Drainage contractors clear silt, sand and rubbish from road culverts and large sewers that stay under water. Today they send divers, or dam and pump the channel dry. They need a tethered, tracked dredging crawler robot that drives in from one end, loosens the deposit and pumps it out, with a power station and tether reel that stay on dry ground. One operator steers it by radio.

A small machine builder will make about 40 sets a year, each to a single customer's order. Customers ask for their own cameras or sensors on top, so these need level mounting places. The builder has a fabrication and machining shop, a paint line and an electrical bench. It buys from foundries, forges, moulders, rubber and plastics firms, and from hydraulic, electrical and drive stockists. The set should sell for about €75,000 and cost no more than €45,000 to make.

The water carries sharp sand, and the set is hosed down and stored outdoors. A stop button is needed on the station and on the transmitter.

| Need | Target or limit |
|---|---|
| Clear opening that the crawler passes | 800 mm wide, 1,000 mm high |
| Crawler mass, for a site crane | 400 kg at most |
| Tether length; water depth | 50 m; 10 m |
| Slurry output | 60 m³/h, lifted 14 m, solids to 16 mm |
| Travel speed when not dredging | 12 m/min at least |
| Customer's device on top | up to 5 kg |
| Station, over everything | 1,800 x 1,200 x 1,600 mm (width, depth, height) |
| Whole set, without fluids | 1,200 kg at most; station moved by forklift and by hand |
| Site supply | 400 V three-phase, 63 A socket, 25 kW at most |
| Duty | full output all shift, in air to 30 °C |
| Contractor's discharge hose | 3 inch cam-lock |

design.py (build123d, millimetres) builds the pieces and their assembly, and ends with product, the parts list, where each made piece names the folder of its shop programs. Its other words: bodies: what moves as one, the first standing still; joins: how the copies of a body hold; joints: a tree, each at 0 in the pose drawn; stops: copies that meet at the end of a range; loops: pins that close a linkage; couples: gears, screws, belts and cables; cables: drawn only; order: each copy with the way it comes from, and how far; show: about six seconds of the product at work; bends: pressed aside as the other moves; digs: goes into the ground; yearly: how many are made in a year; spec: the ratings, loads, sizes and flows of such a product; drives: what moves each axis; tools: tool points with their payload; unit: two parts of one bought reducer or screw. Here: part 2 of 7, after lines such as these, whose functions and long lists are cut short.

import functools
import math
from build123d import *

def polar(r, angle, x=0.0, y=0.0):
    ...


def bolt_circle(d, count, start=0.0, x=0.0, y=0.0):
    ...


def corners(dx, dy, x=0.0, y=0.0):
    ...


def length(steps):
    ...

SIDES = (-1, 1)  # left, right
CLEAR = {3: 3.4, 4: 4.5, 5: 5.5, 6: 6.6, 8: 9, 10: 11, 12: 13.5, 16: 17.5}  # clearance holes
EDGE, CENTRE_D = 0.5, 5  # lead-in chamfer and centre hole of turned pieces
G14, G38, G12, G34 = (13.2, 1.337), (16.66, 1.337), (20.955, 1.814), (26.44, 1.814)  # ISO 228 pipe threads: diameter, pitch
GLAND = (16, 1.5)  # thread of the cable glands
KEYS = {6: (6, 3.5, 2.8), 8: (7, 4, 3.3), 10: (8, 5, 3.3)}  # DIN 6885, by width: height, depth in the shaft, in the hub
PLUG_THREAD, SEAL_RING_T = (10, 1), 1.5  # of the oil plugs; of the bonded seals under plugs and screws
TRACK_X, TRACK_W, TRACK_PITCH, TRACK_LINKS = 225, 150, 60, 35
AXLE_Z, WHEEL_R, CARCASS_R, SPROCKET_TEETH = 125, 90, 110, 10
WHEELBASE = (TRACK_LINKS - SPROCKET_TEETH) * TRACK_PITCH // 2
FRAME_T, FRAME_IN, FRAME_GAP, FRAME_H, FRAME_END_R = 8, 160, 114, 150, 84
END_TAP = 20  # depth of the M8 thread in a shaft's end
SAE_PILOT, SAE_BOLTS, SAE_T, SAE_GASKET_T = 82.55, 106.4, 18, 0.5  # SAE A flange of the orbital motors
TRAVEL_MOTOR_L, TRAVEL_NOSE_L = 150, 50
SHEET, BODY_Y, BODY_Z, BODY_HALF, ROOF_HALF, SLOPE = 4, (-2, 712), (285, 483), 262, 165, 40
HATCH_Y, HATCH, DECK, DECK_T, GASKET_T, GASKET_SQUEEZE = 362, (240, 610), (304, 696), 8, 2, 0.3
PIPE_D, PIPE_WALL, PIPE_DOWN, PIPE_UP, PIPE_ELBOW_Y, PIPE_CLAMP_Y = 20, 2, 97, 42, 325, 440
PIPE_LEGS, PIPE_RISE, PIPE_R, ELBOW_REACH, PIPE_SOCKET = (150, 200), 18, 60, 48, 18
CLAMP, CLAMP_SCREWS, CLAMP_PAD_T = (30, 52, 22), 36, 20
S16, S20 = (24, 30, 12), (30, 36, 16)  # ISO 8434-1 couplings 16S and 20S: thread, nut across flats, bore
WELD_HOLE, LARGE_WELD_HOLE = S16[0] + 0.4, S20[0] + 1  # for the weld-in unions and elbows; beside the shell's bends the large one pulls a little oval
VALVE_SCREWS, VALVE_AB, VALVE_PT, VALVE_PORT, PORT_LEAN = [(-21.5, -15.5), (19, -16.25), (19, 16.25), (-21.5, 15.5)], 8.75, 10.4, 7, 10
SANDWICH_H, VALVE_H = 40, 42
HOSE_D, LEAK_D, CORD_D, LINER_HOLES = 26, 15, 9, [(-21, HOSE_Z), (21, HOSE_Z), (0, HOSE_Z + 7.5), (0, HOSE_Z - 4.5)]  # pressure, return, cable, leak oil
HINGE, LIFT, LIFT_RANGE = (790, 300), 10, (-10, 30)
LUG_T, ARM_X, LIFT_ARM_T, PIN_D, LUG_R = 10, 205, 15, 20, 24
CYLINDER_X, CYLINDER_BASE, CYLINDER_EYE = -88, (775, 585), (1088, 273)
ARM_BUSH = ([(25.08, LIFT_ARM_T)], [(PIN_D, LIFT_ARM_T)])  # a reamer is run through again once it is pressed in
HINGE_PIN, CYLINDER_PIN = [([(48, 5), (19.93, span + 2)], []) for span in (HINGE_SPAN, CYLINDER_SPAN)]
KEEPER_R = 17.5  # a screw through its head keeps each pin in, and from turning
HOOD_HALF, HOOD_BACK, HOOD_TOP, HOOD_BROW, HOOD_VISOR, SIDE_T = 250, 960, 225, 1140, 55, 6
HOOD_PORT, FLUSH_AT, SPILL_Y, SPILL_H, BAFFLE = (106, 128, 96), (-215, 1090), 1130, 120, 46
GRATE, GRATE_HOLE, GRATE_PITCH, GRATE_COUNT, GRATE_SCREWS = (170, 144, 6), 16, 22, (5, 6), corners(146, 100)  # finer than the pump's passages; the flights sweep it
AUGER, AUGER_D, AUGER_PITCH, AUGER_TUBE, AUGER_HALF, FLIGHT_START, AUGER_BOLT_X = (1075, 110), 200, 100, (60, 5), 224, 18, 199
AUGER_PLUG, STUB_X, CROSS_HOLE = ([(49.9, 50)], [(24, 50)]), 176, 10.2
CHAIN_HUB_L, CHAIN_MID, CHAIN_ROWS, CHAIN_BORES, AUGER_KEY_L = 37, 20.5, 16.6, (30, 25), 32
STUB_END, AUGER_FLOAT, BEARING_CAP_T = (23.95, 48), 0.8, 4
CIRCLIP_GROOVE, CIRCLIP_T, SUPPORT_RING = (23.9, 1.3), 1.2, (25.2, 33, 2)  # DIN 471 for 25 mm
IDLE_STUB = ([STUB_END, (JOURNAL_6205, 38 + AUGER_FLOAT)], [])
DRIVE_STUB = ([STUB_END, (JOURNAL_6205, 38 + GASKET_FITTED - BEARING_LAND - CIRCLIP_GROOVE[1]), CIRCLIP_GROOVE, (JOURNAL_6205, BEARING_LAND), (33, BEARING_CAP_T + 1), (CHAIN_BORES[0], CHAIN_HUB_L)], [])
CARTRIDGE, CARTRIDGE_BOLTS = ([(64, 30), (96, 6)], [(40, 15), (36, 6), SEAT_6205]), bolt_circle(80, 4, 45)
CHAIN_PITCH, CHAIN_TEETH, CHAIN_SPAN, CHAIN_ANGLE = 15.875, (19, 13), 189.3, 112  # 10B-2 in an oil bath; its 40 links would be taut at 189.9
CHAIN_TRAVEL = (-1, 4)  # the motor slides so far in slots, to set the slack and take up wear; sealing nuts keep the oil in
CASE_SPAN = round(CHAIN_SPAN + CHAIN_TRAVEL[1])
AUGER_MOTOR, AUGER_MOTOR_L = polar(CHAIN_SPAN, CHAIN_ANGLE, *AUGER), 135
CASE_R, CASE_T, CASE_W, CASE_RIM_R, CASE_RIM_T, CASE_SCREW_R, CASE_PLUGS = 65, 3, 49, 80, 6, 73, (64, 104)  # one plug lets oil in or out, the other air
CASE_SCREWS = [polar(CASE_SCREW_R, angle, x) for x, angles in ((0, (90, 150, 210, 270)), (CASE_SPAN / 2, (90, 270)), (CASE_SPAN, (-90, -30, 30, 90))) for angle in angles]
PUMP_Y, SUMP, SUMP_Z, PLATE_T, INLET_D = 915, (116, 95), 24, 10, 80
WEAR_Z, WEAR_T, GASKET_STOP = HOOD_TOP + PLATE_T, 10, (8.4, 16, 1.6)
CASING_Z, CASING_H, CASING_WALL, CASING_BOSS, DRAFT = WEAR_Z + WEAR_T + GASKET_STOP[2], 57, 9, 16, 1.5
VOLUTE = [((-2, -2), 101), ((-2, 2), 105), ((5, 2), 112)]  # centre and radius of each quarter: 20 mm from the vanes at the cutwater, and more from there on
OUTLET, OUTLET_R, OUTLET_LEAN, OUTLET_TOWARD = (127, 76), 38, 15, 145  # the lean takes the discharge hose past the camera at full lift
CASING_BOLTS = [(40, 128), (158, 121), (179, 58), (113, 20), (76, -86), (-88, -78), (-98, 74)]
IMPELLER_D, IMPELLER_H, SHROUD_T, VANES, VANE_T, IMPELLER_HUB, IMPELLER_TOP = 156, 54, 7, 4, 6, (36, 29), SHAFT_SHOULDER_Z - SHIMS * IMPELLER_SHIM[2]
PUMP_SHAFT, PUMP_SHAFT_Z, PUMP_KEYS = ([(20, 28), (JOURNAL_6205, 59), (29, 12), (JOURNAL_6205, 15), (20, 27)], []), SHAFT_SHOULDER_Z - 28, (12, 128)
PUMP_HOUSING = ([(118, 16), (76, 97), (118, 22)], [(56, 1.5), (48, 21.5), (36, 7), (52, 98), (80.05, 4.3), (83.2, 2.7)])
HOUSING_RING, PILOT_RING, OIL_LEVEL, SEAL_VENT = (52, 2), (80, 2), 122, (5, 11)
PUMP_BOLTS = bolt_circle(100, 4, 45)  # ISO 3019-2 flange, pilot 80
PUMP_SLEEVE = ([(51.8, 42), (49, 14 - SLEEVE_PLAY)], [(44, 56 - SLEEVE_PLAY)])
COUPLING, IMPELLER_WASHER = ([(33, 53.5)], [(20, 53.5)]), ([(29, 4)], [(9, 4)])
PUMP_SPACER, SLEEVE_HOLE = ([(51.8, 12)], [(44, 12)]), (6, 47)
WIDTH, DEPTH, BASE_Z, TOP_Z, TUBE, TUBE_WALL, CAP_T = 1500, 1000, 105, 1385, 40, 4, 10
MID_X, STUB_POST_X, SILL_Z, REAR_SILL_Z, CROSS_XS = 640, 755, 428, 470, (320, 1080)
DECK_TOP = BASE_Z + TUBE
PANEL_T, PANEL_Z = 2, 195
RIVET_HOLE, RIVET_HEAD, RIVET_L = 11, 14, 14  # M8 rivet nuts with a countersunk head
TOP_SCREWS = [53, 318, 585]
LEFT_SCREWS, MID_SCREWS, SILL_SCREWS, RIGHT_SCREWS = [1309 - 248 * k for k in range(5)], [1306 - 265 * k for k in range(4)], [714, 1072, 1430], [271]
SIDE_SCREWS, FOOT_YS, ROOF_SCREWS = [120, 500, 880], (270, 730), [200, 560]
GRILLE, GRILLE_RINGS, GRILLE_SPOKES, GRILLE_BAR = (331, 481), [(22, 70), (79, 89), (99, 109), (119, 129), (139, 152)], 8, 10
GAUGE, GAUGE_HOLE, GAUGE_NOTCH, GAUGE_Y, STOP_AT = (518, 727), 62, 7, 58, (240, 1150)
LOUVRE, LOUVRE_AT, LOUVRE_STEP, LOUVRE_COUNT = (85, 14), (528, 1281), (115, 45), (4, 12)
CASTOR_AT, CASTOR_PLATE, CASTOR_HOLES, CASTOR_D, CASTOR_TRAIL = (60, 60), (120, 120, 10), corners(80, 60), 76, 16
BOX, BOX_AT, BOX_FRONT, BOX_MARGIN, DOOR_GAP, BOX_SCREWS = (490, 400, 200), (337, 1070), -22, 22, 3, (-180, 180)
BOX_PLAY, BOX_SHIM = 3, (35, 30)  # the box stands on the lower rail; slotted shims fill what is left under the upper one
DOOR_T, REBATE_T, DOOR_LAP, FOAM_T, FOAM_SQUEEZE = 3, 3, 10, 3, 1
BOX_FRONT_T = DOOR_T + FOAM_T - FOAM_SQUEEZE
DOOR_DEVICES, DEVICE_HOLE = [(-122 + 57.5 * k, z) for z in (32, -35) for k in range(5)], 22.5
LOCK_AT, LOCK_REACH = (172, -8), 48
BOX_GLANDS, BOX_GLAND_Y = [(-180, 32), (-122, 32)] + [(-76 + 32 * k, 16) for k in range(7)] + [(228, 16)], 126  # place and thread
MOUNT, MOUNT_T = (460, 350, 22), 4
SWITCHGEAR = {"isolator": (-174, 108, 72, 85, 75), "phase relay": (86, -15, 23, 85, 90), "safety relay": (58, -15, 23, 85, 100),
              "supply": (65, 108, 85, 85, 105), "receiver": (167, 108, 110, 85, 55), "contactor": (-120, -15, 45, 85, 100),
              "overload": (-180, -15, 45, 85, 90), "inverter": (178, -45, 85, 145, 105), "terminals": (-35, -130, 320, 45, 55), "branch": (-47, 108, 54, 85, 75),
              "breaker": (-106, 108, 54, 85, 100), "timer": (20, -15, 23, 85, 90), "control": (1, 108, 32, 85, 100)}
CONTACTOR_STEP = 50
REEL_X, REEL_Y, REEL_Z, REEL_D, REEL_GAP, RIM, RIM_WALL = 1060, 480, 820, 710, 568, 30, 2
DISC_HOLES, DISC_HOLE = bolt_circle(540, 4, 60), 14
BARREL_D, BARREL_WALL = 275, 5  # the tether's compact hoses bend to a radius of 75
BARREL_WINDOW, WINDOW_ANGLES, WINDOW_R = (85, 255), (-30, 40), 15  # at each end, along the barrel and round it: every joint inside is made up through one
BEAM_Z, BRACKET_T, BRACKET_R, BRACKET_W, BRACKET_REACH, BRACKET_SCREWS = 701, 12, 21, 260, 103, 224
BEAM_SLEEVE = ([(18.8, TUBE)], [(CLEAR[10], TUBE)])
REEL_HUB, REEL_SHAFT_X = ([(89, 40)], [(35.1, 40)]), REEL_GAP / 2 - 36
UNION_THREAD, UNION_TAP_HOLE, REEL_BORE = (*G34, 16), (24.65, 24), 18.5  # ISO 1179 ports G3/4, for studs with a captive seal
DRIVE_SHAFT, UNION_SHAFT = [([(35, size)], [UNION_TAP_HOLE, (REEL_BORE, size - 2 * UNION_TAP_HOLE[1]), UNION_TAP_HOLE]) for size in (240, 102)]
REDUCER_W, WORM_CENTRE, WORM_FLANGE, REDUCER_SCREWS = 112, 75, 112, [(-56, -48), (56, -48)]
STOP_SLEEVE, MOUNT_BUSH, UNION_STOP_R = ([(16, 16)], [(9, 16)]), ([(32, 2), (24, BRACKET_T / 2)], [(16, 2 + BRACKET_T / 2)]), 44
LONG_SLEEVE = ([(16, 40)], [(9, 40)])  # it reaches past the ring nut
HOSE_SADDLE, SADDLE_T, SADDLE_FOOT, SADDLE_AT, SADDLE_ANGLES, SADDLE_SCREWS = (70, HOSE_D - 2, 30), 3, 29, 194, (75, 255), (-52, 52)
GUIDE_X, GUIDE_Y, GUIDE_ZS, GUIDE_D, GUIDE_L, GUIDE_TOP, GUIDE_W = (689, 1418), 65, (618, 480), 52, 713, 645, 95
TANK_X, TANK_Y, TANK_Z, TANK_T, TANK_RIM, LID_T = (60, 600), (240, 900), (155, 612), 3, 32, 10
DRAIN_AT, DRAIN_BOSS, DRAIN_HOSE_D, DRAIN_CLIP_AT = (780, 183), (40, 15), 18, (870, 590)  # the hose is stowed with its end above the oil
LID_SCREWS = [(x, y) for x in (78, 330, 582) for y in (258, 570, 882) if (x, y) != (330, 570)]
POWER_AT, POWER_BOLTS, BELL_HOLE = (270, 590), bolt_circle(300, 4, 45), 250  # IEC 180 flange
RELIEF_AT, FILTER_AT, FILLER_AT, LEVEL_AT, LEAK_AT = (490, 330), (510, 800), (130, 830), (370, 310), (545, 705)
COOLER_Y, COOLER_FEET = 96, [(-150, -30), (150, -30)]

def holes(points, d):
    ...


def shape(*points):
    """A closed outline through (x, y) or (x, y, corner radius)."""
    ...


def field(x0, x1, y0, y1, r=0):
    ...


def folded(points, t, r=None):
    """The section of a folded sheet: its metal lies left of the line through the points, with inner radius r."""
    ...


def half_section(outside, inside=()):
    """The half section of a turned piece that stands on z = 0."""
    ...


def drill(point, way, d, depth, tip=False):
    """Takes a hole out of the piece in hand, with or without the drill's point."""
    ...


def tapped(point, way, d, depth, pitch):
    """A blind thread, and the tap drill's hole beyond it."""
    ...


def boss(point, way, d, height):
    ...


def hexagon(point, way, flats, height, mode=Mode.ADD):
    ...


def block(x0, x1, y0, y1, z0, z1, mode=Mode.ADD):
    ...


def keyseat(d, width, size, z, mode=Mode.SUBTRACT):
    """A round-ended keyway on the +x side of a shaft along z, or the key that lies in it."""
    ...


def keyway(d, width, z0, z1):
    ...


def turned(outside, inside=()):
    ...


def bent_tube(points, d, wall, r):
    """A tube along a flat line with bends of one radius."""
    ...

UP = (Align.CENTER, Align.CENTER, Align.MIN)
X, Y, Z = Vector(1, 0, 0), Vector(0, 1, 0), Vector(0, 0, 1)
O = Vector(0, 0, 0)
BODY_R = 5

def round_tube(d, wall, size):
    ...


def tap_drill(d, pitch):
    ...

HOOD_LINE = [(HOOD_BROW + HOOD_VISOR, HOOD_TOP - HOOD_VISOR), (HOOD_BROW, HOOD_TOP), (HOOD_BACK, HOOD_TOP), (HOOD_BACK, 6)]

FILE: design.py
def make_hood():
    with BuildPart() as p:
        extrude(Plane.YZ * folded(HOOD_LINE, SHEET, BODY_R), HOOD_HALF, both=True)
        with BuildSketch(Plane.XZ.offset(-HOOD_BACK)):
            with Locations((0, HOOD_PORT[2])):
                RectangleRounded(*HOOD_PORT[:2], 4)
        extrude(amount=-SHEET, mode=Mode.SUBTRACT)
        drill((*FLUSH_AT, HOOD_TOP), -Z, WELD_HOLE, SHEET)
        for x, z in GRATE_SCREWS:
            drill((x, HOOD_BACK, HOOD_PORT[2] + z), Y, CLEAR[6], SHEET)
    return p.part


def make_intake_grate():
    """It slides out downward past the auger, which opens the suction box for cleaning."""
    with BuildPart() as p:
        with BuildSketch():
            RectangleRounded(*GRATE[:2], 6)
            with GridLocations(GRATE_PITCH, GRATE_PITCH, *GRATE_COUNT):
                RectangleRounded(GRATE_HOLE, GRATE_HOLE, 4, mode=Mode.SUBTRACT)
            holes(GRATE_SCREWS, 6)
        extrude(amount=GRATE[2])
    return p.part


def hood_side(driven):
    nose = HOOD_BROW + HOOD_VISOR + 6
    top = [(HOOD_BROW + 8, HOOD_TOP + 6, 20), (HOOD_BACK - 6, HOOD_TOP + 6, 10)]
    if driven:  # it rises to carry the auger's motor and the chain case
        y, z = AUGER_MOTOR
        top = [(HOOD_BROW + 8, HOOD_TOP + 6, 20), (y + 55, z + 76, 60), (y - 104, z + 76, 40), (y - 104, z - 40, 15), (HOOD_BACK - 6, z - 90, 15)]
    with BuildPart() as p:
        with BuildSketch():
            add(shape((HOOD_BACK - 6, 0, 10), (HOOD_BROW - 10, 0, 30), (nose, 70, 30), (nose, HOOD_TOP - HOOD_VISOR + 6, 20), *top))
            holes([AUGER], CARTRIDGE[0][0][0] + 0.3)
            holes([(AUGER[0] + u, AUGER[1] + v) for u, v in CARTRIDGE_BOLTS], 6)
            if driven:
                middle, travel = polar(sum(CHAIN_TRAVEL) / 2, CHAIN_ANGLE, *AUGER_MOTOR), CHAIN_TRAVEL[1] - CHAIN_TRAVEL[0]
                for places, wide in (([middle], SAE_PILOT + 0.25), (bolt_circle(SAE_BOLTS, 2, 0, *middle), 12.5)):
                    with Locations(*places):
                        SlotCenterToCenter(travel, wide, rotation=CHAIN_ANGLE, mode=Mode.SUBTRACT)
        extrude(amount=SIDE_T)
    return p.part


def make_drive_side():
    return hood_side(True)


def make_idle_side():
    return hood_side(False)


def make_lift_arm():
    y, z = HINGE
    with BuildPart() as p:
        with BuildSketch():
            add(shape(polar(LUG_R + 2, 250, y, z), (y + 90, z - 68, 40), (HOOD_BACK, HOOD_TOP - 95), (HOOD_BACK, HOOD_TOP - 12), (y + 110, z - 20, 60), polar(LUG_R + 2, 70, y, z)))
            with Locations(HINGE):
                Circle(LUG_R + 2)
            holes([HINGE], 25)
        extrude(amount=LIFT_ARM_T)
    return p.part


def make_arm_bush():
    return turned(*ARM_BUSH)


def kept_pin(steps):
    with BuildPart() as p:
        revolve(half_section(*steps), Axis.Z)
        drill(X * KEEPER_R, Z, CLEAR[6], steps[0][0][1])
    return p.part


def make_hinge_pin():
    return kept_pin(HINGE_PIN)


def make_cylinder_pin():
    return kept_pin(CYLINDER_PIN)


def make_rod_lug():
    """It reaches the spill plate, which carries its force across the hood."""
    y, z = CYLINDER_EYE
    with BuildPart() as p:
        with BuildSketch():
            add(shape((y - 38, HOOD_TOP), (SPILL_Y, HOOD_TOP), (SPILL_Y, z + 8), polar(LUG_R, 68, y, z), polar(LUG_R, 165, y, z)))
            with Locations(CYLINDER_EYE):
                Circle(LUG_R)
            holes([CYLINDER_EYE], PIN_D)
            holes([(y, z - KEEPER_R)], 6)
        extrude(amount=LUG_T)
    return p.part


def make_spill_plate():
    with BuildPart() as p:
        extrude(shape((-HOOD_HALF, 0), (HOOD_HALF, 0), (HOOD_HALF, SPILL_H, 10), (-HOOD_HALF, SPILL_H, 10)), SHEET)
    return p.part


def make_hood_baffle():
    """It fills the corner above the suction port, where rags would gather."""
    with BuildPart() as p:
        Box(2 * HOOD_HALF, BAFFLE * math.sqrt(2), SHEET, align=UP)
    return p.part


def make_suction_box():
    half, back = SUMP[0] / 2, HOOD_BACK - SUMP[1]
    with BuildPart() as p:
        extrude(folded([(-half, HOOD_BACK), (-half, back), (half, back), (half, HOOD_BACK)], SHEET, BODY_R), HOOD_TOP - SUMP_Z, dir=Z)
    return p.part


def make_suction_floor():
    half, back = SUMP[0] / 2, HOOD_BACK - SUMP[1]
    with BuildPart() as p:
        extrude(shape((-half, HOOD_BACK), (-half, back, BODY_R + SHEET), (half, back, BODY_R + SHEET), (half, HOOD_BACK)), SHEET, dir=Z)
    return p.part


def make_case_band():
    with BuildPart() as p:
        with BuildSketch():
            with Locations((CASE_SPAN / 2, 0)):
                SlotCenterToCenter(CASE_SPAN, 2 * (CASE_R + CASE_T))
                SlotCenterToCenter(CASE_SPAN, 2 * CASE_R, mode=Mode.SUBTRACT)
                with Locations((0, CASE_R)):
                    Rectangle(0.4, 3 * CASE_T, mode=Mode.SUBTRACT)  # the seam, welded shut
        extrude(amount=CASE_W)
    return p.part


def case_frame(t, d):
    with BuildPart() as p:
        with BuildSketch():
            with Locations((CASE_SPAN / 2, 0)):
                SlotCenterToCenter(CASE_SPAN, 2 * CASE_RIM_R)
                SlotCenterToCenter(CASE_SPAN, 2 * CASE_R, mode=Mode.SUBTRACT)
            holes(CASE_SCREWS, d)
        extrude(amount=t)
    return p.part


def make_case_rim():
    return case_frame(CASE_RIM_T, 5)


def make_case_gasket():
    return case_frame(GASKET_T, CLEAR[5])


def make_case_cover():
    with BuildPart() as p:
        with BuildSketch():
            with Locations((CASE_SPAN / 2, 0)):
                SlotCenterToCenter(CASE_SPAN, 2 * CASE_RIM_R)
            holes([(r, 0) for r in CASE_PLUGS], PLUG_THREAD[0])
        extrude(amount=SHEET)
        with Locations(*[(x, y, SHEET) for x, y in CASE_SCREWS]):
            CounterSinkHole(CLEAR[5] / 2, 11.2 / 2, counter_sink_angle=90)
    return p.part


def make_auger_tube():
    with BuildPart() as p:
        with BuildSketch():
            Circle(AUGER_TUBE[0] / 2)
            Circle(AUGER_TUBE[0] / 2 - AUGER_TUBE[1], mode=Mode.SUBTRACT)
        extrude(amount=AUGER_HALF, both=True)
        for s in SIDES:
            drill((-AUGER_TUBE[0] / 2, 0, s * AUGER_BOLT_X), X, CROSS_HOLE, AUGER_TUBE[0])
    return p.part


def make_auger_plug():
    with BuildPart() as p:
        revolve(half_section(*AUGER_PLUG), Axis.Z)
        drill((-30, 0, length(AUGER_PLUG[0]) / 2), X, CROSS_HOLE, 60)
    return p.part


def helicoid(r0, r1, hand, start=0, sweep=180):
    edges = [Edge.make_helix(AUGER_PITCH, AUGER_PITCH * sweep / 360, r, lefthand=hand < 0) for r in (r0, r1)]
    return Pos(0, 0, AUGER_PITCH * start / 360) * Rot(0, 0, hand * start) * Face.make_surface_from_curves(*edges)


def flight(hand):
    """Half a turn of the screw."""
    with BuildPart() as p:
        add(Solid.extrude(helicoid(AUGER_TUBE[0] / 2 + 0.1, AUGER_D / 2, hand, 0.5, 179), Z * SHEET))
    return p.part


def make_right_flight():
    return flight(1)


def make_left_flight():
    return flight(-1)


DRIVE_KEY_Z = length(DRIVE_STUB[0]) - AUGER_KEY_L / 2
DRIVE_KEYSEAT = (AUGER_KEY_L + 9, DRIVE_KEY_Z)  # open to the end


def stub(steps, keyed):
    """Hardened and tempered, for the torque at its cross hole, then ground. Its thin end takes the sleeve over which the seals slide on."""
    with BuildPart() as p:
        revolve(half_section(*steps), Axis.Z)
        Cone(CENTRE_D / 2, 0, CENTRE_D / 2 * math.sqrt(3), align=UP, mode=Mode.SUBTRACT)
        drill((-15, 0, AUGER_BOLT_X - STUB_X), X, CROSS_HOLE, 30)
        tapped(Z * length(steps[0]), -Z, 8, END_TAP, 1.25)  # for a screw that turns it into line, and pulls it out
        if keyed:
            keyseat(CHAIN_BORES[0], 8, *DRIVE_KEYSEAT)
    return p.part


def make_drive_stub():
    return stub(DRIVE_STUB, True)


def make_idle_stub():
    return stub(IDLE_STUB, False)


def make_support_ring():
    with BuildPart() as p:
        with BuildSketch():
            Circle(SUPPORT_RING[1] / 2)
            holes([(0, 0)], SUPPORT_RING[0])
        extrude(amount=SUPPORT_RING[2])
    return p.part


def make_bearing_cartridge():
    with BuildPart() as p:
        revolve(half_section(*CARTRIDGE), Axis.Z)
        for x, y in CARTRIDGE_BOLTS:
            drill((x, y, CARTRIDGE[0][0][1]), Z, CLEAR[6], CARTRIDGE[0][1][1])
    return p.part


def cartridge_disc(t, bore):
    with BuildPart() as p:
        with BuildSketch():
            Circle(CARTRIDGE[0][1][0] / 2)
            holes(CARTRIDGE_BOLTS, CLEAR[6])
            if bore:
                holes([(0, 0)], bore)
        extrude(amount=t)
    return p.part


def make_cartridge_gasket():
    return cartridge_disc(GASKET_T, CARTRIDGE[0][0][0] + 0.3)


def make_bearing_retainer():
    return cartridge_disc(BEARING_CAP_T, 46)


def make_bearing_cap():
    return cartridge_disc(BEARING_CAP_T, 0)


# ---- Slurry pump
def volute(out, bosses=0):
    """The spiral room and its outlet pocket, grown by out."""
    (c1, r1), (c2, r2), (c3, r3) = VOLUTE
    (x, y), r, tongue = OUTLET, OUTLET_R + out, (c1[0] + r1 + out, OUTLET[1] - OUTLET_R - out)
    with BuildSketch() as s:
        with BuildLine():
            for centre, radius, start in ((c1, r1, 270), (c2, r2, 180), (c3, r3, 90)):
                CenterArc(centre, radius + out, start, 90)
            Line((c3[0], c3[1] + r3 + out), (x, y + r))
            CenterArc(OUTLET, r, 270, 180)
            Polyline((x, y - r), tongue, (tongue[0], c1[1]))
        make_face()
        fillet(s.vertices().sort_by_distance((*tongue, 0))[0], 6)
        if bosses:
            with Locations(*CASING_BOLTS):
                Circle(bosses)
    return s.sketch


def casing_blank(stock=0):
    """The casing as the sand gives it, with stock on both faces: thickest at its foot."""
    lean = math.tan(math.radians(DRAFT))
    top, deep = CASING_H + stock, CASING_H + 2 * stock
    with BuildPart() as p:
        loft([Pos(0, 0, z) * volute(CASING_WALL - z * lean) for z in (top, -stock)], ruled=True)
        with Locations(*[(x, y, -stock) for x, y in CASING_BOLTS]):
            Cone(CASING_BOSS + stock * lean, CASING_BOSS - top * lean, deep, align=UP)
        loft([Pos(0, 0, z) * volute((z - CASING_H) * lean) for z in (top, -stock)], ruled=True, mode=Mode.SUBTRACT)
    return p.part


def make_pump_casing():
    with BuildPart() as p:
        add(casing_blank())
        for x, y in CASING_BOLTS:
            drill((x, y, 0), Z, CLEAR[8], CASING_H)
    return p.part


def make_pump_seat():
    with BuildPart() as p:
        with BuildSketch():
            add(volute(CASING_WALL, CASING_BOSS))
            holes([(0, 0)], INLET_D)
            holes(CASING_BOLTS, 8)
        extrude(amount=PLATE_T)
    return p.part


def make_wear_plate():
    """It is bedded on the seat in flange sealant, and comes out with the casing's screws."""
    with BuildPart() as p:
        with BuildSketch():
            add(volute(CASING_WALL, CASING_BOSS))
            holes([(0, 0)], INLET_D)
            holes(CASING_BOLTS, WEAR_T)
        extrude(amount=WEAR_T)
    return p.part


def make_casing_gasket():
    with BuildPart() as p:
        with BuildSketch():
            add(volute(CASING_WALL, CASING_BOSS))
            add(volute(0), mode=Mode.SUBTRACT)
            holes(CASING_BOLTS, GASKET_STOP[1])
        extrude(amount=GASKET_T)
    return p.part


def make_pump_cover():
    with BuildPart() as p:
        with BuildSketch():
            add(volute(CASING_WALL, CASING_BOSS))
            holes([(0, 0)], PUMP_HOUSING[1][1][0])
            holes([OUTLET], 2 * OUTLET_R)
            holes(CASING_BOLTS, CLEAR[8])
        extrude(amount=PLATE_T)
        with Locations(*[Plane(origin=(x, y, 0), z_dir=-Z) for x, y in PUMP_BOLTS]):
            CounterSinkHole(CLEAR[8] / 2, 17.92 / 2, counter_sink_angle=90)
    return p.part


def impeller_blank():
    """Semi-open, with vanes swept back; the shroud's back lies on z = 0."""
    r = IMPELLER_D / 2
    with BuildPart() as p:
        with BuildSketch():
            with BuildLine(mode=Mode.PRIVATE) as vane:
                ThreePointArc(polar(34, 0), polar(54, 50), polar(r - VANE_T / 2 - 2, 95))
            with PolarLocations(0, VANES):
                SlotArc(vane.edge(), VANE_T)
        extrude(amount=-IMPELLER_H)
        boss(O, -Z, IMPELLER_D, SHROUD_T)
        boss(O, -Z, *IMPELLER_HUB)
        fillet(p.faces().filter_by(Plane.XY).sort_by(SortBy.AREA)[-2].inner_wires().edges(), 1.5)
    return p.part


def make_impeller():
    with BuildPart() as p:
        add(impeller_blank())
        drill(O, -Z, 20, IMPELLER_HUB[1])
        keyway(20, 6, -IMPELLER_HUB[1], 0)
    return p.part


def make_impeller_washer():
    return turned(*IMPELLER_WASHER)


def make_pump_shaft():
    with BuildPart() as p:
        revolve(half_section(*PUMP_SHAFT), Axis.Z)
        tapped(O, Z, 8, END_TAP, 1.25)
        for z in PUMP_KEYS:
            keyseat(20, 6, 20, z)
    return p.part


def make_pump_housing():
    steps, r = PUMP_HOUSING[0], PUMP_HOUSING[0][0][0] / 2
    with BuildPart() as p:
        revolve(half_section(*PUMP_HOUSING), Axis.Z)
        for x, y in PUMP_BOLTS:
            drill((x, y, 0), Z, 8, steps[0][1])
            drill((x, y, length(steps)), -Z, 8, steps[2][1])
        drill((0, r, OIL_LEVEL), -Y, PLUG_THREAD[0], 12)
        drill((0, r, OIL_LEVEL), -Y, tap_drill(*PLUG_THREAD), r)
        drill((-r, 0, SEAL_VENT[1]), X, SEAL_VENT[0], r)
    return p.part


def make_bearing_sleeve():
    with BuildPart() as p:
        revolve(half_section(*PUMP_SLEEVE), Axis.Z)
        for s in SIDES:  # they let the oil in
            drill(Z * SLEEVE_HOLE[1], Y * s, SLEEVE_HOLE[0], 30)
    return p.part


def make_bearing_spacer():
    return turned(*PUMP_SPACER)


def make_pump_coupling():
    with BuildPart() as p:
        revolve(half_section(*COUPLING), Axis.Z)
        keyway(20, 6, 0, length(COUPLING[0]))
    return p.part


# ---- Station frame. A tube runs along z from 0; the holes for its rivet nuts, or for sleeves, are given by the wall that they pierce.
def frame_tube(size, *walls, sleeve=0):
    with BuildPart() as p:
        with BuildSketch():
            RectangleRounded(TUBE, TUBE, TUBE_WALL)
            Rectangle(TUBE - 2 * TUBE_WALL, TUBE - 2 * TUBE_WALL, mode=Mode.SUBTRACT)
        extrude(amount=size)
        for way, places in walls:
            with Locations(*[Plane(origin=way * TUBE / 2 + Z * z, z_dir=way) for z in places]):
                if sleeve:
                    Hole(sleeve / 2, TUBE_WALL)
                else:
                    CounterSinkHole(RIVET_HOLE / 2, RIVET_HEAD / 2, TUBE_WALL, 90)
    return p.part


def less(values, start):
    return [v - start for v in values]


POST_L, RAIL_L, SIDE_L = TOP_Z - CAP_T - BASE_Z, WIDTH - 2 * TUBE, DEPTH - 2 * TUBE
SILL_X = MID_X + TUBE / 2
TANK_FOOT_SCREWS = [(x, y) for x in (TUBE / 2, MID_X) for y in FOOT_YS]


def make_left_post():
    return frame_tube(POST_L, (-Y, less(LEFT_SCREWS, BASE_Z)))


def make_right_post():
    return frame_tube(POST_L, (-Y, less(RIGHT_SCREWS, BASE_Z)))


def make_middle_post():
    return frame_tube(TOP_Z - TUBE - DECK_TOP, (-Y, less(MID_SCREWS, DECK_TOP)))


def make_stub_post():
    return frame_tube(SILL_Z - TUBE - DECK_TOP)


def make_base_rail():
    return frame_tube(RAIL_L)


def make_front_top_rail():
    return frame_tube(RAIL_L, (-Y, less(TOP_SCREWS, TUBE)))


def make_rear_top_rail():
    return frame_tube(RAIL_L, (Y, less(TOP_SCREWS, TUBE)), (-X, less(ROOF_SCREWS, TUBE)))


def make_side_rail():
    return frame_tube(SIDE_L, (-X, less(SIDE_SCREWS, TUBE)), (-Y, less(FOOT_YS, TUBE)))


def make_right_rail():
    return frame_tube(SIDE_L, (X, less(SIDE_SCREWS, TUBE)))


def make_cross_rail():
    return frame_tube(SIDE_L)


def make_tank_rail():
    return frame_tube(SIDE_L, (-Y, less(FOOT_YS, TUBE)))


def make_sill():
    return frame_tube(WIDTH - TUBE - SILL_X, (-Y, less(SILL_SCREWS, SILL_X)))


def make_reel_beam():
    bolts = [REEL_Y + s * BRACKET_SCREWS / 2 - TUBE for s in SIDES]
    return frame_tube(SIDE_L, *[(Y * s, bolts) for s in SIDES], sleeve=BEAM_SLEEVE[0][0][0] + 0.2)


def make_beam_sleeve():
    return turned(*BEAM_SLEEVE)


def make_box_rail():
    return frame_tube(MID_X - 1.5 * TUBE, (-X, [BOX_AT[0] + x - TUBE for x in BOX_SCREWS]))


def post_cap(tap):
    with BuildPart() as p:
        with BuildSketch():
            RectangleRounded(TUBE, TUBE, TUBE_WALL)
            if tap:
                holes([(0, 0)], tap)
        extrude(amount=CAP_T)
    return p.part


def make_post_cap():
    """Its eye is for lashing: the station is lifted by forks under its base."""
    return post_cap(10)


def make_rear_cap():
    return post_cap(0)


def make_castor_pad():
    with BuildPart() as p:
        with BuildSketch():
            RectangleRounded(*CASTOR_PLATE[:2], TUBE_WALL)
            holes(CASTOR_HOLES, 8)
        extrude(amount=CASTOR_PLATE[2])
    return p.part


def make_floor_pan():
    with BuildPart() as p:
        with BuildSketch():
            add(field(0, WIDTH, TUBE + 2, DEPTH - TUBE - 2))
            holes(TANK_FOOT_SCREWS, RIVET_HEAD + 2)
            holes([(GRILLE[0] + x, COOLER_Y + y) for x, y in COOLER_FEET], CLEAR[8])
        extrude(amount=PANEL_T)
    return p.part


def make_roller_cheek():
    with BuildPart() as p:
        with BuildSketch():
            add(field(4, 4 + GUIDE_W, SILL_Z, GUIDE_TOP))
            holes([(GUIDE_Y, z) for z in GUIDE_ZS], CLEAR[8])
        extrude(amount=FRAME_T)
    return p.part


def roller_cap(size):
    with BuildPart() as p:
        extrude(shape((0, 0), (size, 0, 3), (size, GUIDE_W, 3), (0, GUIDE_W, 3)), FRAME_T, dir=Z)
    return p.part


def make_left_roller_cap():
    return roller_cap(GUIDE_X[0] + 8 - SILL_X)


def make_right_roller_cap():
    return roller_cap(WIDTH - TUBE - GUIDE_X[1] + 8)


def make_gauge_bracket():
    post, back = MID_X - TUBE / 2, GAUGE_Y + SHEET
    with BuildPart() as p:
        extrude(folded([(post, 8), (post, back), (GAUGE[0] - 20, back)], SHEET), 20, both=True)
        drill((GAUGE[0], GAUGE_Y, 0), Y, GLAND[0] + 0.5, SHEET)
    return p.part

# ---- Panels
def panel_screws(sill):
    return ([(x, TOP_Z - TUBE / 2) for x in TOP_SCREWS] + [(TUBE / 2, z) for z in LEFT_SCREWS] + [(MID_X, z) for z in MID_SCREWS]
            + [(x, sill - TUBE / 2) for x in SILL_SCREWS] + [(WIDTH - TUBE / 2, z) for z in RIGHT_SCREWS])


def panel_outline(sill):
    return shape((0, PANEL_Z, 2), (WIDTH, PANEL_Z, 2), (WIDTH, sill, 2), (SILL_X, sill, 2), (SILL_X, TOP_Z, 2), (0, TOP_Z, 2))


def grille_slots():
    with BuildSketch() as s:
        for r0, r1 in GRILLE_RINGS[::-1]:
            Circle(r1)
            Circle(r0, mode=Mode.SUBTRACT)
        with PolarLocations(0, GRILLE_SPOKES // 2, angular_range=180):
            Rectangle(3 * GRILLE_RINGS[-1][1], GRILLE_BAR, mode=Mode.SUBTRACT)
    return s.sketch


def make_front_panel():
    slots = Pos(*GRILLE) * grille_slots()
    with BuildPart() as p:
        with BuildSketch():
            add(panel_outline(SILL_Z))
            add(slots, mode=Mode.SUBTRACT)
            with Locations(BOX_AT):
                Rectangle(BOX[0] + BOX_PLAY, BOX[1] + BOX_PLAY, mode=Mode.SUBTRACT)
            holes([GAUGE], GAUGE_HOLE)
            holes(bolt_circle(GAUGE_HOLE + 3, 3, 90, *GAUGE), GAUGE_NOTCH)
            holes(panel_screws(SILL_Z), CLEAR[8])
        extrude(amount=PANEL_T)
    return p.part


def make_rear_panel():
    with BuildPart() as p:
        with BuildSketch():
            add(panel_outline(REAR_SILL_Z))
            with Locations(*[(LOUVRE_AT[0] - i * LOUVRE_STEP[0], LOUVRE_AT[1] - j * LOUVRE_STEP[1]) for i in range(LOUVRE_COUNT[0]) for j in range(LOUVRE_COUNT[1])]):
                SlotOverall(*LOUVRE, mode=Mode.SUBTRACT)
            holes(panel_screws(REAR_SILL_Z), CLEAR[8])
        extrude(amount=PANEL_T)
    return p.part


SIDE_PANEL_SCREWS = [(y, z) for z in (BASE_Z + TUBE / 2, TOP_Z - TUBE / 2) for y in SIDE_SCREWS]
ROOF_PANEL_SCREWS = [(TUBE / 2, y) for y in FOOT_YS] + [(x, DEPTH - TUBE / 2) for x in ROOF_SCREWS]
# The IEC 60309 inlet for 63 A and the main switch sit in the lid of a sealed, insulating box, which is wired from outside
MAINS_AT, MAINS_BOX, MAINS_WALL, MAINS_FLANGE, MAINS_LID_T = (290, 935), (160, 300, 85), 3, (204, 344, 6), 5
MAINS_SCREWS, MAINS_LID_SCREWS = corners(184, 324), corners(MAINS_BOX[0] - 14, MAINS_BOX[1] - 14)
MAINS_GLANDS, MAINS_GLAND_DEPTH = [(0, 32), (-50, 16), (50, 16)], 40  # in its underside, place and thread: the feed and two earth wires
INLET_AT, INLET_HOLE, INLET_SCREWS, SWITCH_AT, SWITCH_HOLE, SWITCH_SCREWS = (0, 75), 78, corners(85, 77), (0, -45), 12, corners(48, 48)
PANEL_EARTH_AT, FRAME_EARTH_Z = (130, 620), 600
# A cover with nothing wired to it opens the way to the filler, the return filter and the drain cock
SERVICE_AT, SERVICE_OPENING, SERVICE_COVER = (770, 560), (280, 800), (336, 830)
COVER_SCREWS = [(SERVICE_AT[0] + s * (SERVICE_OPENING[0] + SERVICE_COVER[0]) / 4, SERVICE_AT[1] + 375 * k) for k in (-1, 0, 1) for s in SIDES]
VIDEO_AT, ANTENNA_AT = (340, 1150), (340, 1270)  # the socket for the operator's monitor, and the radio's antenna


def side_panel(devices):
    with BuildPart() as p:
        with BuildSketch():
            add(field(0, DEPTH, BASE_Z, TOP_Z, 2))
            holes(SIDE_PANEL_SCREWS, CLEAR[8])
            if devices:
                holes([STOP_AT, VIDEO_AT, ANTENNA_AT], DEVICE_HOLE)
                with Locations(MAINS_AT):
                    RectangleRounded(MAINS_BOX[0] + 2, MAINS_BOX[1] + 2, 5, mode=Mode.SUBTRACT)
                holes([(MAINS_AT[0] + u, MAINS_AT[1] + v) for u, v in MAINS_SCREWS], CLEAR[6])
                with Locations(SERVICE_AT):
                    RectangleRounded(*SERVICE_OPENING, 15, mode=Mode.SUBTRACT)
                holes(COVER_SCREWS, CLEAR[8])
        extrude(amount=PANEL_T)
    return p.part


def make_left_panel():
    return side_panel(True)


def make_right_panel():
    return side_panel(False)


def make_service_cover():
    with BuildPart() as p:
        with BuildSketch():
            with Locations(SERVICE_AT):
                RectangleRounded(*SERVICE_COVER, 10)
            holes(COVER_SCREWS, CLEAR[8])
        extrude(amount=PANEL_T)
    return p.part


def make_roof_panel():
    with BuildPart() as p:
        with BuildSketch():
            gap = TUBE + 6  # round the posts' caps
            add(shape((gap, 0, 2), (SILL_X, 0, 2), (SILL_X, DEPTH, 2), (gap, DEPTH, 2), (gap, DEPTH - gap, 2), (0, DEPTH - gap, 2), (0, gap, 2), (gap, gap, 2)))
            holes(ROOF_PANEL_SCREWS, CLEAR[8])
        extrude(amount=PANEL_T)
    return p.part


# ---- Control box: x and z count from its middle, y from the station's front
BOX_BACK = BOX_FRONT + BOX[2]
DOOR = (BOX[0] - 2 * (BOX_MARGIN + DOOR_GAP), BOX[1] - 2 * (BOX_MARGIN + DOOR_GAP))
DOORWAY, DOORWAY_R = [size - 2 * DOOR_LAP for size in DOOR], 3
MOUNT_Y = BOX_BACK - PANEL_T - MOUNT[2]


def make_box_shell():
    half, front = BOX[1] / 2, BOX_FRONT + BOX_FRONT_T
    with BuildPart() as p:
        extrude(Plane.YZ * folded([(front, -half), (BOX_BACK, -half), (BOX_BACK, half), (front, half)], PANEL_T), BOX[0] / 2 - PANEL_T, both=True)
        for x in BOX_SCREWS:
            drill((x, TUBE / 2, -half), Z, CLEAR[8], BOX[1])
        for x, d in BOX_GLANDS:
            drill((x, BOX_GLAND_Y, -half), Z, d + 0.3, PANEL_T)
    return p.part


def make_box_side():
    half, front = BOX[1] / 2, BOX_FRONT + BOX_FRONT_T
    with BuildPart() as p:
        extrude(shape((front, -half), (BOX_BACK, -half, 2 * PANEL_T), (BOX_BACK, half, 2 * PANEL_T), (front, half)), PANEL_T, dir=Z)
    return p.part


def flat_frame(outside, inside, t):
    with BuildPart() as p:
        with BuildSketch():
            Rectangle(*outside)
            RectangleRounded(*inside, DOORWAY_R, mode=Mode.SUBTRACT)
        extrude(amount=t)
    return p.part


def make_box_front():
    return flat_frame(BOX[:2], [size - 2 * BOX_MARGIN for size in BOX[:2]], BOX_FRONT_T)


def make_door_rebate():
    return flat_frame([size - 2 * PANEL_T - 1 for size in BOX[:2]], DOORWAY, REBATE_T)


def make_door_gasket():
    return flat_frame(DOOR, DOORWAY, FOAM_T)


def make_box_door():
    with BuildPart() as p:
        with BuildSketch():
            RectangleRounded(*DOOR, 2)
            holes(DOOR_DEVICES + [LOCK_AT], DEVICE_HOLE)
        extrude(amount=DOOR_T)
    return p.part


def switchgear_places():
    return [(name, x + k * CONTACTOR_STEP, z, h) for name, (x, z, _, h, _) in SWITCHGEAR.items() for k in range(3 if name == "contactor" else 1)]


SWITCHGEAR_SCREWS = [(x, z + s * (h / 2 + 6)) for _, x, z, h in switchgear_places() for s in SIDES]


def make_mounting_plate():
    half = MOUNT[0] / 2
    with BuildPart() as p:
        extrude(folded([(-half, MOUNT[2]), (-half, 0), (half, 0), (half, MOUNT[2])], MOUNT_T), MOUNT[1] / 2, both=True)
        for x, z in SWITCHGEAR_SCREWS:
            drill((x, 0, z), Y, 4, MOUNT_T)
    return p.part


# ---- Oil tank
def make_tank_trough():
    (x0, x1), (z0, z1) = TANK_X, TANK_Z
    with BuildPart() as p:
        extrude(Plane.XZ.offset(-TANK_Y[0] - TANK_T) * folded([(x0, z1), (x0, z0), (x1, z0), (x1, z1)], TANK_T), TANK_Y[1] - TANK_Y[0] - 2 * TANK_T, dir=Y)
        drill((x0, *DRAIN_AT), X, 24, TANK_T)
    return p.part


def make_drain_boss():
    with BuildPart() as p:
        with BuildSketch():
            Circle(DRAIN_BOSS[0] / 2)
            holes([(0, 0)], G12[0])
        extrude(amount=DRAIN_BOSS[1])
    return p.part


def make_tank_end():
    (x0, x1), (z0, z1) = TANK_X, TANK_Z
    with BuildPart() as p:
        extrude(shape((x0, z1), (x0, z0, 2 * TANK_T), (x1, z0, 2 * TANK_T), (x1, z1)), TANK_T, dir=Z)
    return p.part


def tank_frame(t, d):
    with BuildPart() as p:
        with BuildSketch():
            add(field(*TANK_X, *TANK_Y, 3))
            add(field(TANK_X[0] + TANK_RIM, TANK_X[1] - TANK_RIM, TANK_Y[0] + TANK_RIM, TANK_Y[1] - TANK_RIM, 10), mode=Mode.SUBTRACT)
            holes(LID_SCREWS, d)
        extrude(amount=t)
    return p.part


def make_tank_rim():
    return tank_frame(FRAME_T, 8)


def make_tank_gasket():
    return tank_frame(GASKET_T, CLEAR[8])


def make_tank_foot():
    with BuildPart() as p:
        with BuildSketch():
            add(field(2, SILL_X - 2, -25, 25, 5))
            holes([(TUBE / 2, 0), (MID_X, 0)], CLEAR[8])
        extrude(amount=FRAME_T)
    return p.part


TANK_UNIT_SCREWS = bolt_circle(96, 2, 0, *RELIEF_AT) + bolt_circle(96, 2, 90, *FILTER_AT)


def make_tank_lid():
    """It stands above the oil; the units on it are bedded in liquid gasket against dust."""
    with BuildPart() as p:
        with BuildSketch():
            add(field(*TANK_X, *TANK_Y, 3))
            holes(LID_SCREWS, CLEAR[8])
            holes([POWER_AT], BELL_HOLE + 1)
            holes([(POWER_AT[0] + x, POWER_AT[1] + y) for x, y in POWER_BOLTS], CLEAR[16])
            holes([RELIEF_AT], 50)
            holes([FILTER_AT], 71)
            holes(TANK_UNIT_SCREWS, 8)
            holes([FILLER_AT, LEVEL_AT, LEAK_AT], G12[0])
        extrude(amount=LID_T)
    return p.part


# ---- Reel: z is its axis
SADDLE_PLACES = [Plane(origin=(*polar(BARREL_D / 2, angle), SADDLE_AT), x_dir=Z, z_dir=(*polar(1, angle + 90), 0)) for angle in SADDLE_ANGLES]  # y points outward


def saddle_holes():
    return [(place.from_local_coords((x, 0, 0)), -place.y_dir) for place in SADDLE_PLACES for x in SADDLE_SCREWS]


def make_reel_barrel():
    """Rolled from the flat, with a welded seam."""
    r, (start, end) = BARREL_D / 2, WINDOW_ANGLES
    with BuildPart() as p:
        with BuildSketch():
            Circle(r)
            Circle(r - BARREL_WALL, mode=Mode.SUBTRACT)
        extrude(amount=REEL_GAP / 2, both=True)
        with BuildPart(mode=Mode.SUBTRACT) as windows:
            revolve(Rot(0, 0, start) * (Plane.XZ * field(r - 2 * BARREL_WALL, r + BARREL_WALL, *BARREL_WINDOW)), Axis.Z, end - start)
            fillet(windows.edges().group_by(SortBy.LENGTH)[0], WINDOW_R)
            mirror(about=Plane.XY)
        for point, way in saddle_holes():
            drill(point, way, 6, 2 * BARREL_WALL)
    return p.part


def make_hose_saddle():
    (wide, high, long), end = HOSE_SADDLE, HOSE_SADDLE[0] / 2 + SADDLE_FOOT
    with BuildPart() as p:
        extrude(folded([(-end, 0), (-wide / 2, 0), (-wide / 2, high), (wide / 2, high), (wide / 2, 0), (end, 0)], SADDLE_T), long / 2, both=True)
        for x in SADDLE_SCREWS:
            drill(X * x, Y, CLEAR[6], SADDLE_T)
    return p.part


def make_reel_disc():
    with BuildPart() as p:
        with BuildSketch():
            Circle(REEL_D / 2 - RIM - 0.1)
            holes([(0, 0)], REEL_HUB[0][0][0] + 0.4)
            holes(bolt_circle(165, 2, 90), 60)  # the pipes go in here
            holes(DISC_HOLES, DISC_HOLE)
        extrude(amount=SHEET)
    return p.part


def make_reel_rim():
    with BuildPart() as p:
        with BuildSketch(Plane.XZ):
            with Locations(((REEL_D - RIM) / 2, 0)):
                RectangleRounded(RIM, RIM, RIM_WALL)
                Rectangle(RIM - 2 * RIM_WALL, RIM - 2 * RIM_WALL, mode=Mode.SUBTRACT)
        revolve(axis=Axis.Z)
    return p.part


def make_reel_hub():
    return turned(*REEL_HUB)


REEL_KEY = (80, 159)  # length, and place along the shaft: in the middle of the reducer, well short of the port


def hollow_shaft(steps, keyed):
    with BuildPart() as p:
        revolve(half_section(*steps), Axis.Z)
        drill(O, Z, UNION_THREAD[0], UNION_THREAD[2] + 3)
        drill(Z * length(steps[0]), -Z, UNION_THREAD[0], UNION_THREAD[2] + 3)
        if keyed:
            keyseat(35, 10, *REEL_KEY)
    return p.part


def make_reel_drive_shaft():
    return hollow_shaft(DRIVE_SHAFT, True)


def make_reel_union_shaft():
    return hollow_shaft(UNION_SHAFT, False)


def make_reel_bracket():
    """The bearing's face is x = 0, the shaft lies along x, and the foot reaches out to the beam."""
    foot = BEAM_Z - REEL_Z
    with BuildPart() as p:
        extrude(Plane.XZ * folded([(0, 60), (0, foot), (BRACKET_REACH, foot)], BRACKET_T, BRACKET_R), BRACKET_W / 2, both=True)
        for s in SIDES:
            extrude(Plane.YZ * shape((s * BRACKET_W / 2, -40), (s * BRACKET_W / 2, 60), (s * 60, 60)), BRACKET_T, dir=X, mode=Mode.SUBTRACT)
            drill((0, s * 65, 0), X, 12, BRACKET_T)
            drill((BRACKET_REACH - TUBE / 2, s * BRACKET_SCREWS / 2, foot), Z, CLEAR[10], BRACKET_T)
        drill(O, X, 50, BRACKET_T)
        for y, z in REDUCER_SCREWS:
            drill((0, y, z), X, MOUNT_BUSH[0][1][0], BRACKET_T)
        drill(Y * UNION_STOP_R, X, 8, BRACKET_T)
    return p.part


def make_stop_sleeve():
    return turned(*STOP_SLEEVE)


def make_long_sleeve():
    return turned(*LONG_SLEEVE)


# ---- Standard parts
SOCKET = {3: (5.5, 2.5), 4: (7, 3), 5: (8.5, 4), 6: (10, 5), 8: (13, 6), 10: (16, 8), 12: (18, 10)}  # head, key
HEX = {6: (10, 4), 8: (13, 5.3), 10: (16, 6.4), 12: (18, 7.5), 16: (24, 10)}  # across flats, head height
BUTTON, COUNTERSUNK = {6: (10.5, 3.3, 4), 8: (14, 4.4, 5)}, {5: (11.2, 3), 8: (17.92, 5)}
NUT_H, LOCK_NUT_H = {6: 5.2, 8: 6.8, 10: 8.4, 12: 10.8, 16: 13}, {6: 7, 8: 9.2, 10: 11.4, 12: 14.4}
WASHER, WEDGE_WASHER, LARGE_WASHER, SMALL_WASHER = {6: (6.4, 12, 1.6), 8: (8.4, 16, 1.6)}, (13, 25.4, 3.4), (8.4, 24, 2), (13, 20, 2)


@functools.cache
def cap_screw(d, size):
    with BuildPart() as p:
        boss(O, -Z, d, size)
        boss(O, Z, SOCKET[d][0], d)
        hexagon(Z * d, -Z, SOCKET[d][1], 0.55 * d, Mode.SUBTRACT)
    return p.part


@functools.cache
def hex_bolt(d, size):
    with BuildPart() as p:
        boss(O, -Z, d, size)
        hexagon(O, Z, *HEX[d])
    return p.part


@functools.cache
def button_screw(d, size):
    head, high, key = BUTTON[d]
    with BuildPart() as p:
        revolve(Plane.XZ * shape((0, -size), (d / 2, -size), (d / 2, 0), (head / 2, 0), (head / 2, 0.75 * high, 0.7 * high), (0.25 * head, high), (0, high)), Axis.Z)
        hexagon(Z * high, -Z, key, 0.6 * high, Mode.SUBTRACT)
    return p.part


@functools.cache
def flat_screw(d, size):
    head, key = COUNTERSUNK[d]
    with BuildPart() as p:
        revolve(Plane.XZ * shape((0, -size), (d / 2, -size), (d / 2, (d - head) / 2), (head / 2, 0), (0, 0)), Axis.Z)
        hexagon(O, -Z, key, 0.44 * d, Mode.SUBTRACT)
    return p.part


def set_screw(d, size):
    with BuildPart() as p:
        boss(O, -Z, d, size)
        hexagon(O, -Z, d / 2, 0.4 * min(size, d), Mode.SUBTRACT)
    return p.part


@functools.cache
def nut(d, insert=0):
    with BuildPart() as p:
        hexagon(O, Z, HEX[d][0], NUT_H[d])
        if insert:
            boss(O, Z, HEX[d][0] - 1, insert)
        drill(O, Z, d, 2 * d)
    return p.part


def flanged_nut(d, flange):
    with BuildPart() as p:
        hexagon(O, Z, HEX[d][0], d + 2)
        boss(O, Z, flange, 2)
        drill(O, Z, d, 2 * d)
    return p.part


def lock_nut(d):
    return nut(d, LOCK_NUT_H[d])


@functools.cache
def ring(bore, outside, width):
    return round_tube(outside, (outside - bore) / 2, width)


def o_ring(bore, cord):
    with BuildPart() as p:
        Torus((bore + cord) / 2, cord / 2)
    return p.part


def inner_ring(size):
    return ring(size[0], size[1], size[3])


def outer_ring(size):
    return ring(size[1] + 0.55, size[2], size[3])


def parallel_key(width, size):
    with BuildPart() as p:
        with BuildSketch():
            SlotOverall(size, width)
        extrude(amount=KEYS[width][0])
    return p.part


def square_key(width, size):
    with BuildPart() as p:
        Box(size, width, KEYS[width][0], align=UP)
    return p.part


def oil_plug():
    with BuildPart() as p:
        boss(O, -Z, PLUG_THREAD[0], 8)
        boss(O, Z, 14, 3)
        hexagon(Z * 3, -Z, 5, 5, Mode.SUBTRACT)
    return p.part


def slotted_shim():
    with BuildPart() as p:
        with BuildSketch():
            RectangleRounded(*BOX_SHIM, 3)
            with Locations((BOX_SHIM[0] / 2, 0)):
                SlotCenterToCenter(BOX_SHIM[0], CLEAR[8], mode=Mode.SUBTRACT)
        extrude(amount=BOX_PLAY)
    return p.part


def circlip():
    """DIN 471, as it lies in its groove."""
    r = CIRCLIP_GROOVE[0] / 2
    lugs = [polar(r + 2, s * 16) for s in SIDES]
    with BuildPart() as p:
        with BuildSketch():
            with Locations((-0.6, 0)):
                Circle(r + 2.4)
            with Locations(*lugs):
                Circle(2.4)
            Circle(r, mode=Mode.SUBTRACT)
            Rectangle(2 * r, 3.6, align=(Align.MIN, Align.CENTER), mode=Mode.SUBTRACT)
            holes(lugs, 2)
        extrude(amount=CIRCLIP_T)
    return p.part


def make_gland():
    with BuildPart() as p:
        boss(O, -Z, 16, 8)
        hexagon(O, Z, 19, 3.5)
        boss(O, Z, 15.2, 6)
        revolve(Plane.XZ * shape((0, 5.5), (10.6, 5.5), (10.6, 25, 4), (0, 25)), Axis.Z)
        drill(Z * 25, -Z, CORD_D + 0.5, 33)
    return p.part


# ---- Units bought for the crawler
TRACK_R = SPROCKET_TEETH * TRACK_PITCH / (2 * math.pi)


def on_track(s):
    """A place so far along the track's cords, from the top of the sprocket; y points outward from the wheel's axle line."""
    wrap = math.pi * TRACK_R
    s %= TRACK_LINKS * TRACK_PITCH
    if s < wrap:
        return Rot(0, 0, math.degrees(s / TRACK_R))
    if s < wrap + WHEELBASE:
        return Pos(s - wrap, 0) * Rot(0, 0, 180)
    if s < 2 * wrap + WHEELBASE:
        return Pos(WHEELBASE, 0) * Rot(0, 0, 180 + math.degrees((s - wrap - WHEELBASE) / TRACK_R))
    return Pos(2 * (wrap + WHEELBASE) - s, 0)


def make_track():
    half, links = TRACK_W / 2, [k * TRACK_PITCH for k in range(TRACK_LINKS)]
    tread = lambda top: shape((-17, CARCASS_R - 4), (17, CARCASS_R - 4), (11, top - 0.5), (0, top), (-11, top - 0.5)).wire()
    guide = shape((-16, WHEEL_R + 2), (16, WHEEL_R + 2), (7, WHEEL_R - 18), (-7, WHEEL_R - 18))
    with BuildPart() as p:
        with BuildSketch():
            with Locations((WHEELBASE / 2, 0)):
                SlotCenterToCenter(WHEELBASE, 2 * CARCASS_R)
                SlotCenterToCenter(WHEELBASE, 2 * WHEEL_R, mode=Mode.SUBTRACT)
        extrude(amount=half, both=True)
        for face in p.faces().filter_by(Plane.XY).filter_by(lambda f: f.inner_wires()):
            chamfer(face.outer_wire().edges(), 4)
        for s in SIDES:
            lug = Solid.make_loft([Pos(0, 0, s * z) * tread(top) for z, top in ((14, AXLE_Z), (48, AXLE_Z), (half - 5, CARCASS_R + 4))], ruled=True)
            tooth = Solid.extrude((Pos(0, 0, s * 12) * guide).face(), Z * s * 19)
            add([on_track(k + TRACK_PITCH / 2 + s * 13) * lug for k in links] + [on_track(k + TRACK_PITCH / 2) * tooth for k in links])
        with Locations(*[on_track(k) * Pos(0, CARCASS_R - 10) for k in links]):
            Box(32, 30, 20, mode=Mode.SUBTRACT)  # sprocket holes
    return p.part


def orbital_nose(d, flange):
    """SAE A flange on z = 0, with the bearing housing behind it."""
    with BuildPart() as p:
        extrude(shape((flange / 2, 0, 40), (0, 88, 15), (-flange / 2, 0, 40), (0, -88, 15)), SAE_T, dir=-Z)
        with BuildSketch():
            Circle(d / 2)
            Rectangle(d, 78, mode=Mode.INTERSECT)  # flats, for the nuts behind the ears
        extrude(amount=-TRAVEL_NOSE_L)
        boss(O, Z, SAE_PILOT, 6)
        drill(Z * 6, -Z, 38.1, TRAVEL_NOSE_L + 6)
        for x, y in bolt_circle(SAE_BOLTS, 2, 90):
            drill((x, y, 0), -Z, CLEAR[12], SAE_T)
    return p.part


def flange_gasket():
    with BuildPart() as p:
        with BuildSketch():
            Circle(51)
            SlotCenterToCenter(SAE_BOLTS, 36, rotation=90)
            holes([(0, 0)], SAE_PILOT + 0.25)
            holes(bolt_circle(SAE_BOLTS, 2, 90), CLEAR[12])
        extrude(amount=SAE_GASKET_T)
    return p.part


MOTOR_PORTS, MOTOR_PORT_X = (-70, -108), 82


def orbital_body(d, size):
    with BuildPart() as p:
        revolve(Plane.XZ * shape((0, -TRAVEL_NOSE_L), (d / 2 - 2, -TRAVEL_NOSE_L), (d / 2 - 2, 22 - size), (d / 2, 22 - size), (d / 2, -size, 5), (0, -size)), Axis.Z)
        block(0, d / 2 + 4, -20, 20, -TRAVEL_NOSE_L - 2, MOTOR_PORTS[1] - 18)
        for z in MOTOR_PORTS:  # G1/2 ports with their adapters
            hexagon((d / 2 + 4, 0, z), X, 27, 10)
            boss((0, 0, z), X, 20, MOTOR_PORT_X)
            drill((MOTOR_PORT_X, 0, z), -X, 12, 40)
    return p.part


def orbital_shaft(d, width, shoulder_z, end):
    with BuildPart() as p:
        boss(Z * (1 - TRAVEL_NOSE_L), Z, 38, TRAVEL_NOSE_L - 1 + shoulder_z)
        boss(O, Z, d, end)
        keyseat(d, width, end - shoulder_z - 4, (end + shoulder_z) / 2, Mode.ADD)
        drill(Z * end, -Z, 8, 22)
    return p.part


def weld_union(inside=30):
    with BuildPart() as p:
        boss(Z * -inside, Z, 24, inside + 36)
        hexagon(O, Z, 27, 8)
        drill(Z * 36, -Z, 17, inside + 36)
    return p.part


def weld_elbow(d, flats, bore):
    with BuildPart() as p:
        boss(Z * -30, Z, d, 60)
        hexagon(O, Z, d + 3, 8)
        with Locations(Z * PIPE_UP):
            Box(d + 4, d + 4, d + 4)
        boss(Z * PIPE_UP, X, d, 30)
        hexagon((28, 0, PIPE_UP), X, flats, ELBOW_REACH - 28)
        drill(Z * -30, Z, bore + 1, 30 + PIPE_UP + 9)
        drill(Z * PIPE_UP, X, bore, ELBOW_REACH)
        drill((ELBOW_REACH, 0, PIPE_UP), -X, bore + 4, PIPE_SOCKET)
    return p.part


def pipe_end():
    with BuildPart() as p:
        hexagon(Z * -PIPE_SOCKET, Z, S20[1], 24)
        boss(O, Z, 22, 20)
        drill(O, -Z, PIPE_D, PIPE_SOCKET)
        drill(O, Z, 14, 20)
    return p.part


def stud_adapter(thread, flats, reach=26):
    with BuildPart() as p:
        boss(O, -Z, thread[0], 12)
        hexagon(O, Z, flats, reach - 17)
        boss(O, Z, thread[0] + 1, reach)
        drill(Z * reach, -Z, thread[0] - 7, reach + 12)
    return p.part


SUPPLY_MOUTH = (44, 0, 31)


def supply_elbow():
    """Its stud is locked in any direction."""
    d, flats, bore = S20
    with BuildPart() as p:
        boss(O, -Z, G12[0], 12)
        hexagon(O, Z, 27, 9)
        boss(O, Z, 26, SUPPLY_MOUTH[2] + 14)
        boss(SUPPLY_MOUTH, -X, 25, SUPPLY_MOUTH[0])
        boss(SUPPLY_MOUTH, -X, d, 26)
        hexagon(SUPPLY_MOUTH, -X, flats, 20)
        drill(Z * -12, Z, 14, SUPPLY_MOUTH[2] + 21)
        drill(SUPPLY_MOUTH, -X, bore, SUPPLY_MOUTH[0])
    return p.part


def port_adapter():
    with BuildPart() as p:
        boss(Z * -12, Z, G12[0], 34)
        hexagon(O, Z, 27, 8)
        drill(Z * -12, Z, 12, 34)
    return p.part


def hose_elbow(high):
    """A crimped hose end with its elbow, whose swivel nut sits on the port's adapter; the hose leaves along +x."""
    with BuildPart() as p:
        hexagon(Z * 10, Z, 27, 16)
        add(Plane.XZ * bent_tube([(0, 24), (0, high), (36, high)], 16, 2, 20))
        boss((30, 0, high), X, 25, 42)
        drill(Z * 10, Z, G12[0], 12)
        drill(Z * 10, Z, 12, 16)
        drill((30, 0, high), X, 12, 42)
    return p.part


TAIL_THREAD, TAIL_MOUTH, CRIMP_L = ((S20[0], 2), 14), (64, 0, 34), 58  # a straight crimped end is stiff over its nut and ferrule


def swivel_end():
    """A crimped hose end with its elbow, whose nut sits on the tail of a shoulder's elbow; the hose leaves along +x."""
    (reach, _, high), deep = TAIL_MOUTH, TAIL_THREAD[1]
    with BuildPart() as p:
        hexagon(Z * -deep, Z, S20[1], deep + 8)
        add(Plane.XZ * bent_tube([(0, 6), (0, high), (reach - 36, high)], 14, 2, 20))
        boss(TAIL_MOUTH, -X, 22, 42)
        drill(O, -Z, S20[0], deep)
        drill(O, Z, 10, 8)
        drill(TAIL_MOUTH, -X, 10, 42)
    return p.part


def pipe_nut():
    """With its cutting ring, on the tail of an elbow in the rear wall."""
    with BuildPart() as p:
        hexagon(Z * -TAIL_THREAD[1], Z, S20[1], TAIL_THREAD[1] + 10)
        drill(O, -Z, S20[0], TAIL_THREAD[1])
        drill(O, Z, PIPE_D, 10)
    return p.part


def clamp_half():
    with BuildPart() as p:
        block(-CLAMP[0] / 2, CLAMP[0] / 2, -CLAMP[1] / 2, CLAMP[1] / 2, 0, CLAMP[2])
        drill(-X * CLAMP[0], X, PIPE_D, 2 * CLAMP[0])
        for x, y in bolt_circle(CLAMP_SCREWS, 2, 90):
            drill((x, y, 0), Z, 7, CLAMP[2])
    return p.part


def sandwich_valve():
    with BuildPart() as p:
        block(-35, 35, -23, 23, 0, SANDWICH_H)
        for s in SIDES:
            hexagon((s * 35, 0, SANDWICH_H / 2), X * s, 24, 22)
        for x, y in VALVE_SCREWS:
            drill((x, y, 0), Z, CLEAR[5], SANDWICH_H)
        for x, y in ((VALVE_AB, 0), (-VALVE_AB, 0), (0, VALVE_PT), (0, -VALVE_PT)):
            drill((x, y, 0), Z, VALVE_PORT, SANDWICH_H)
    return p.part
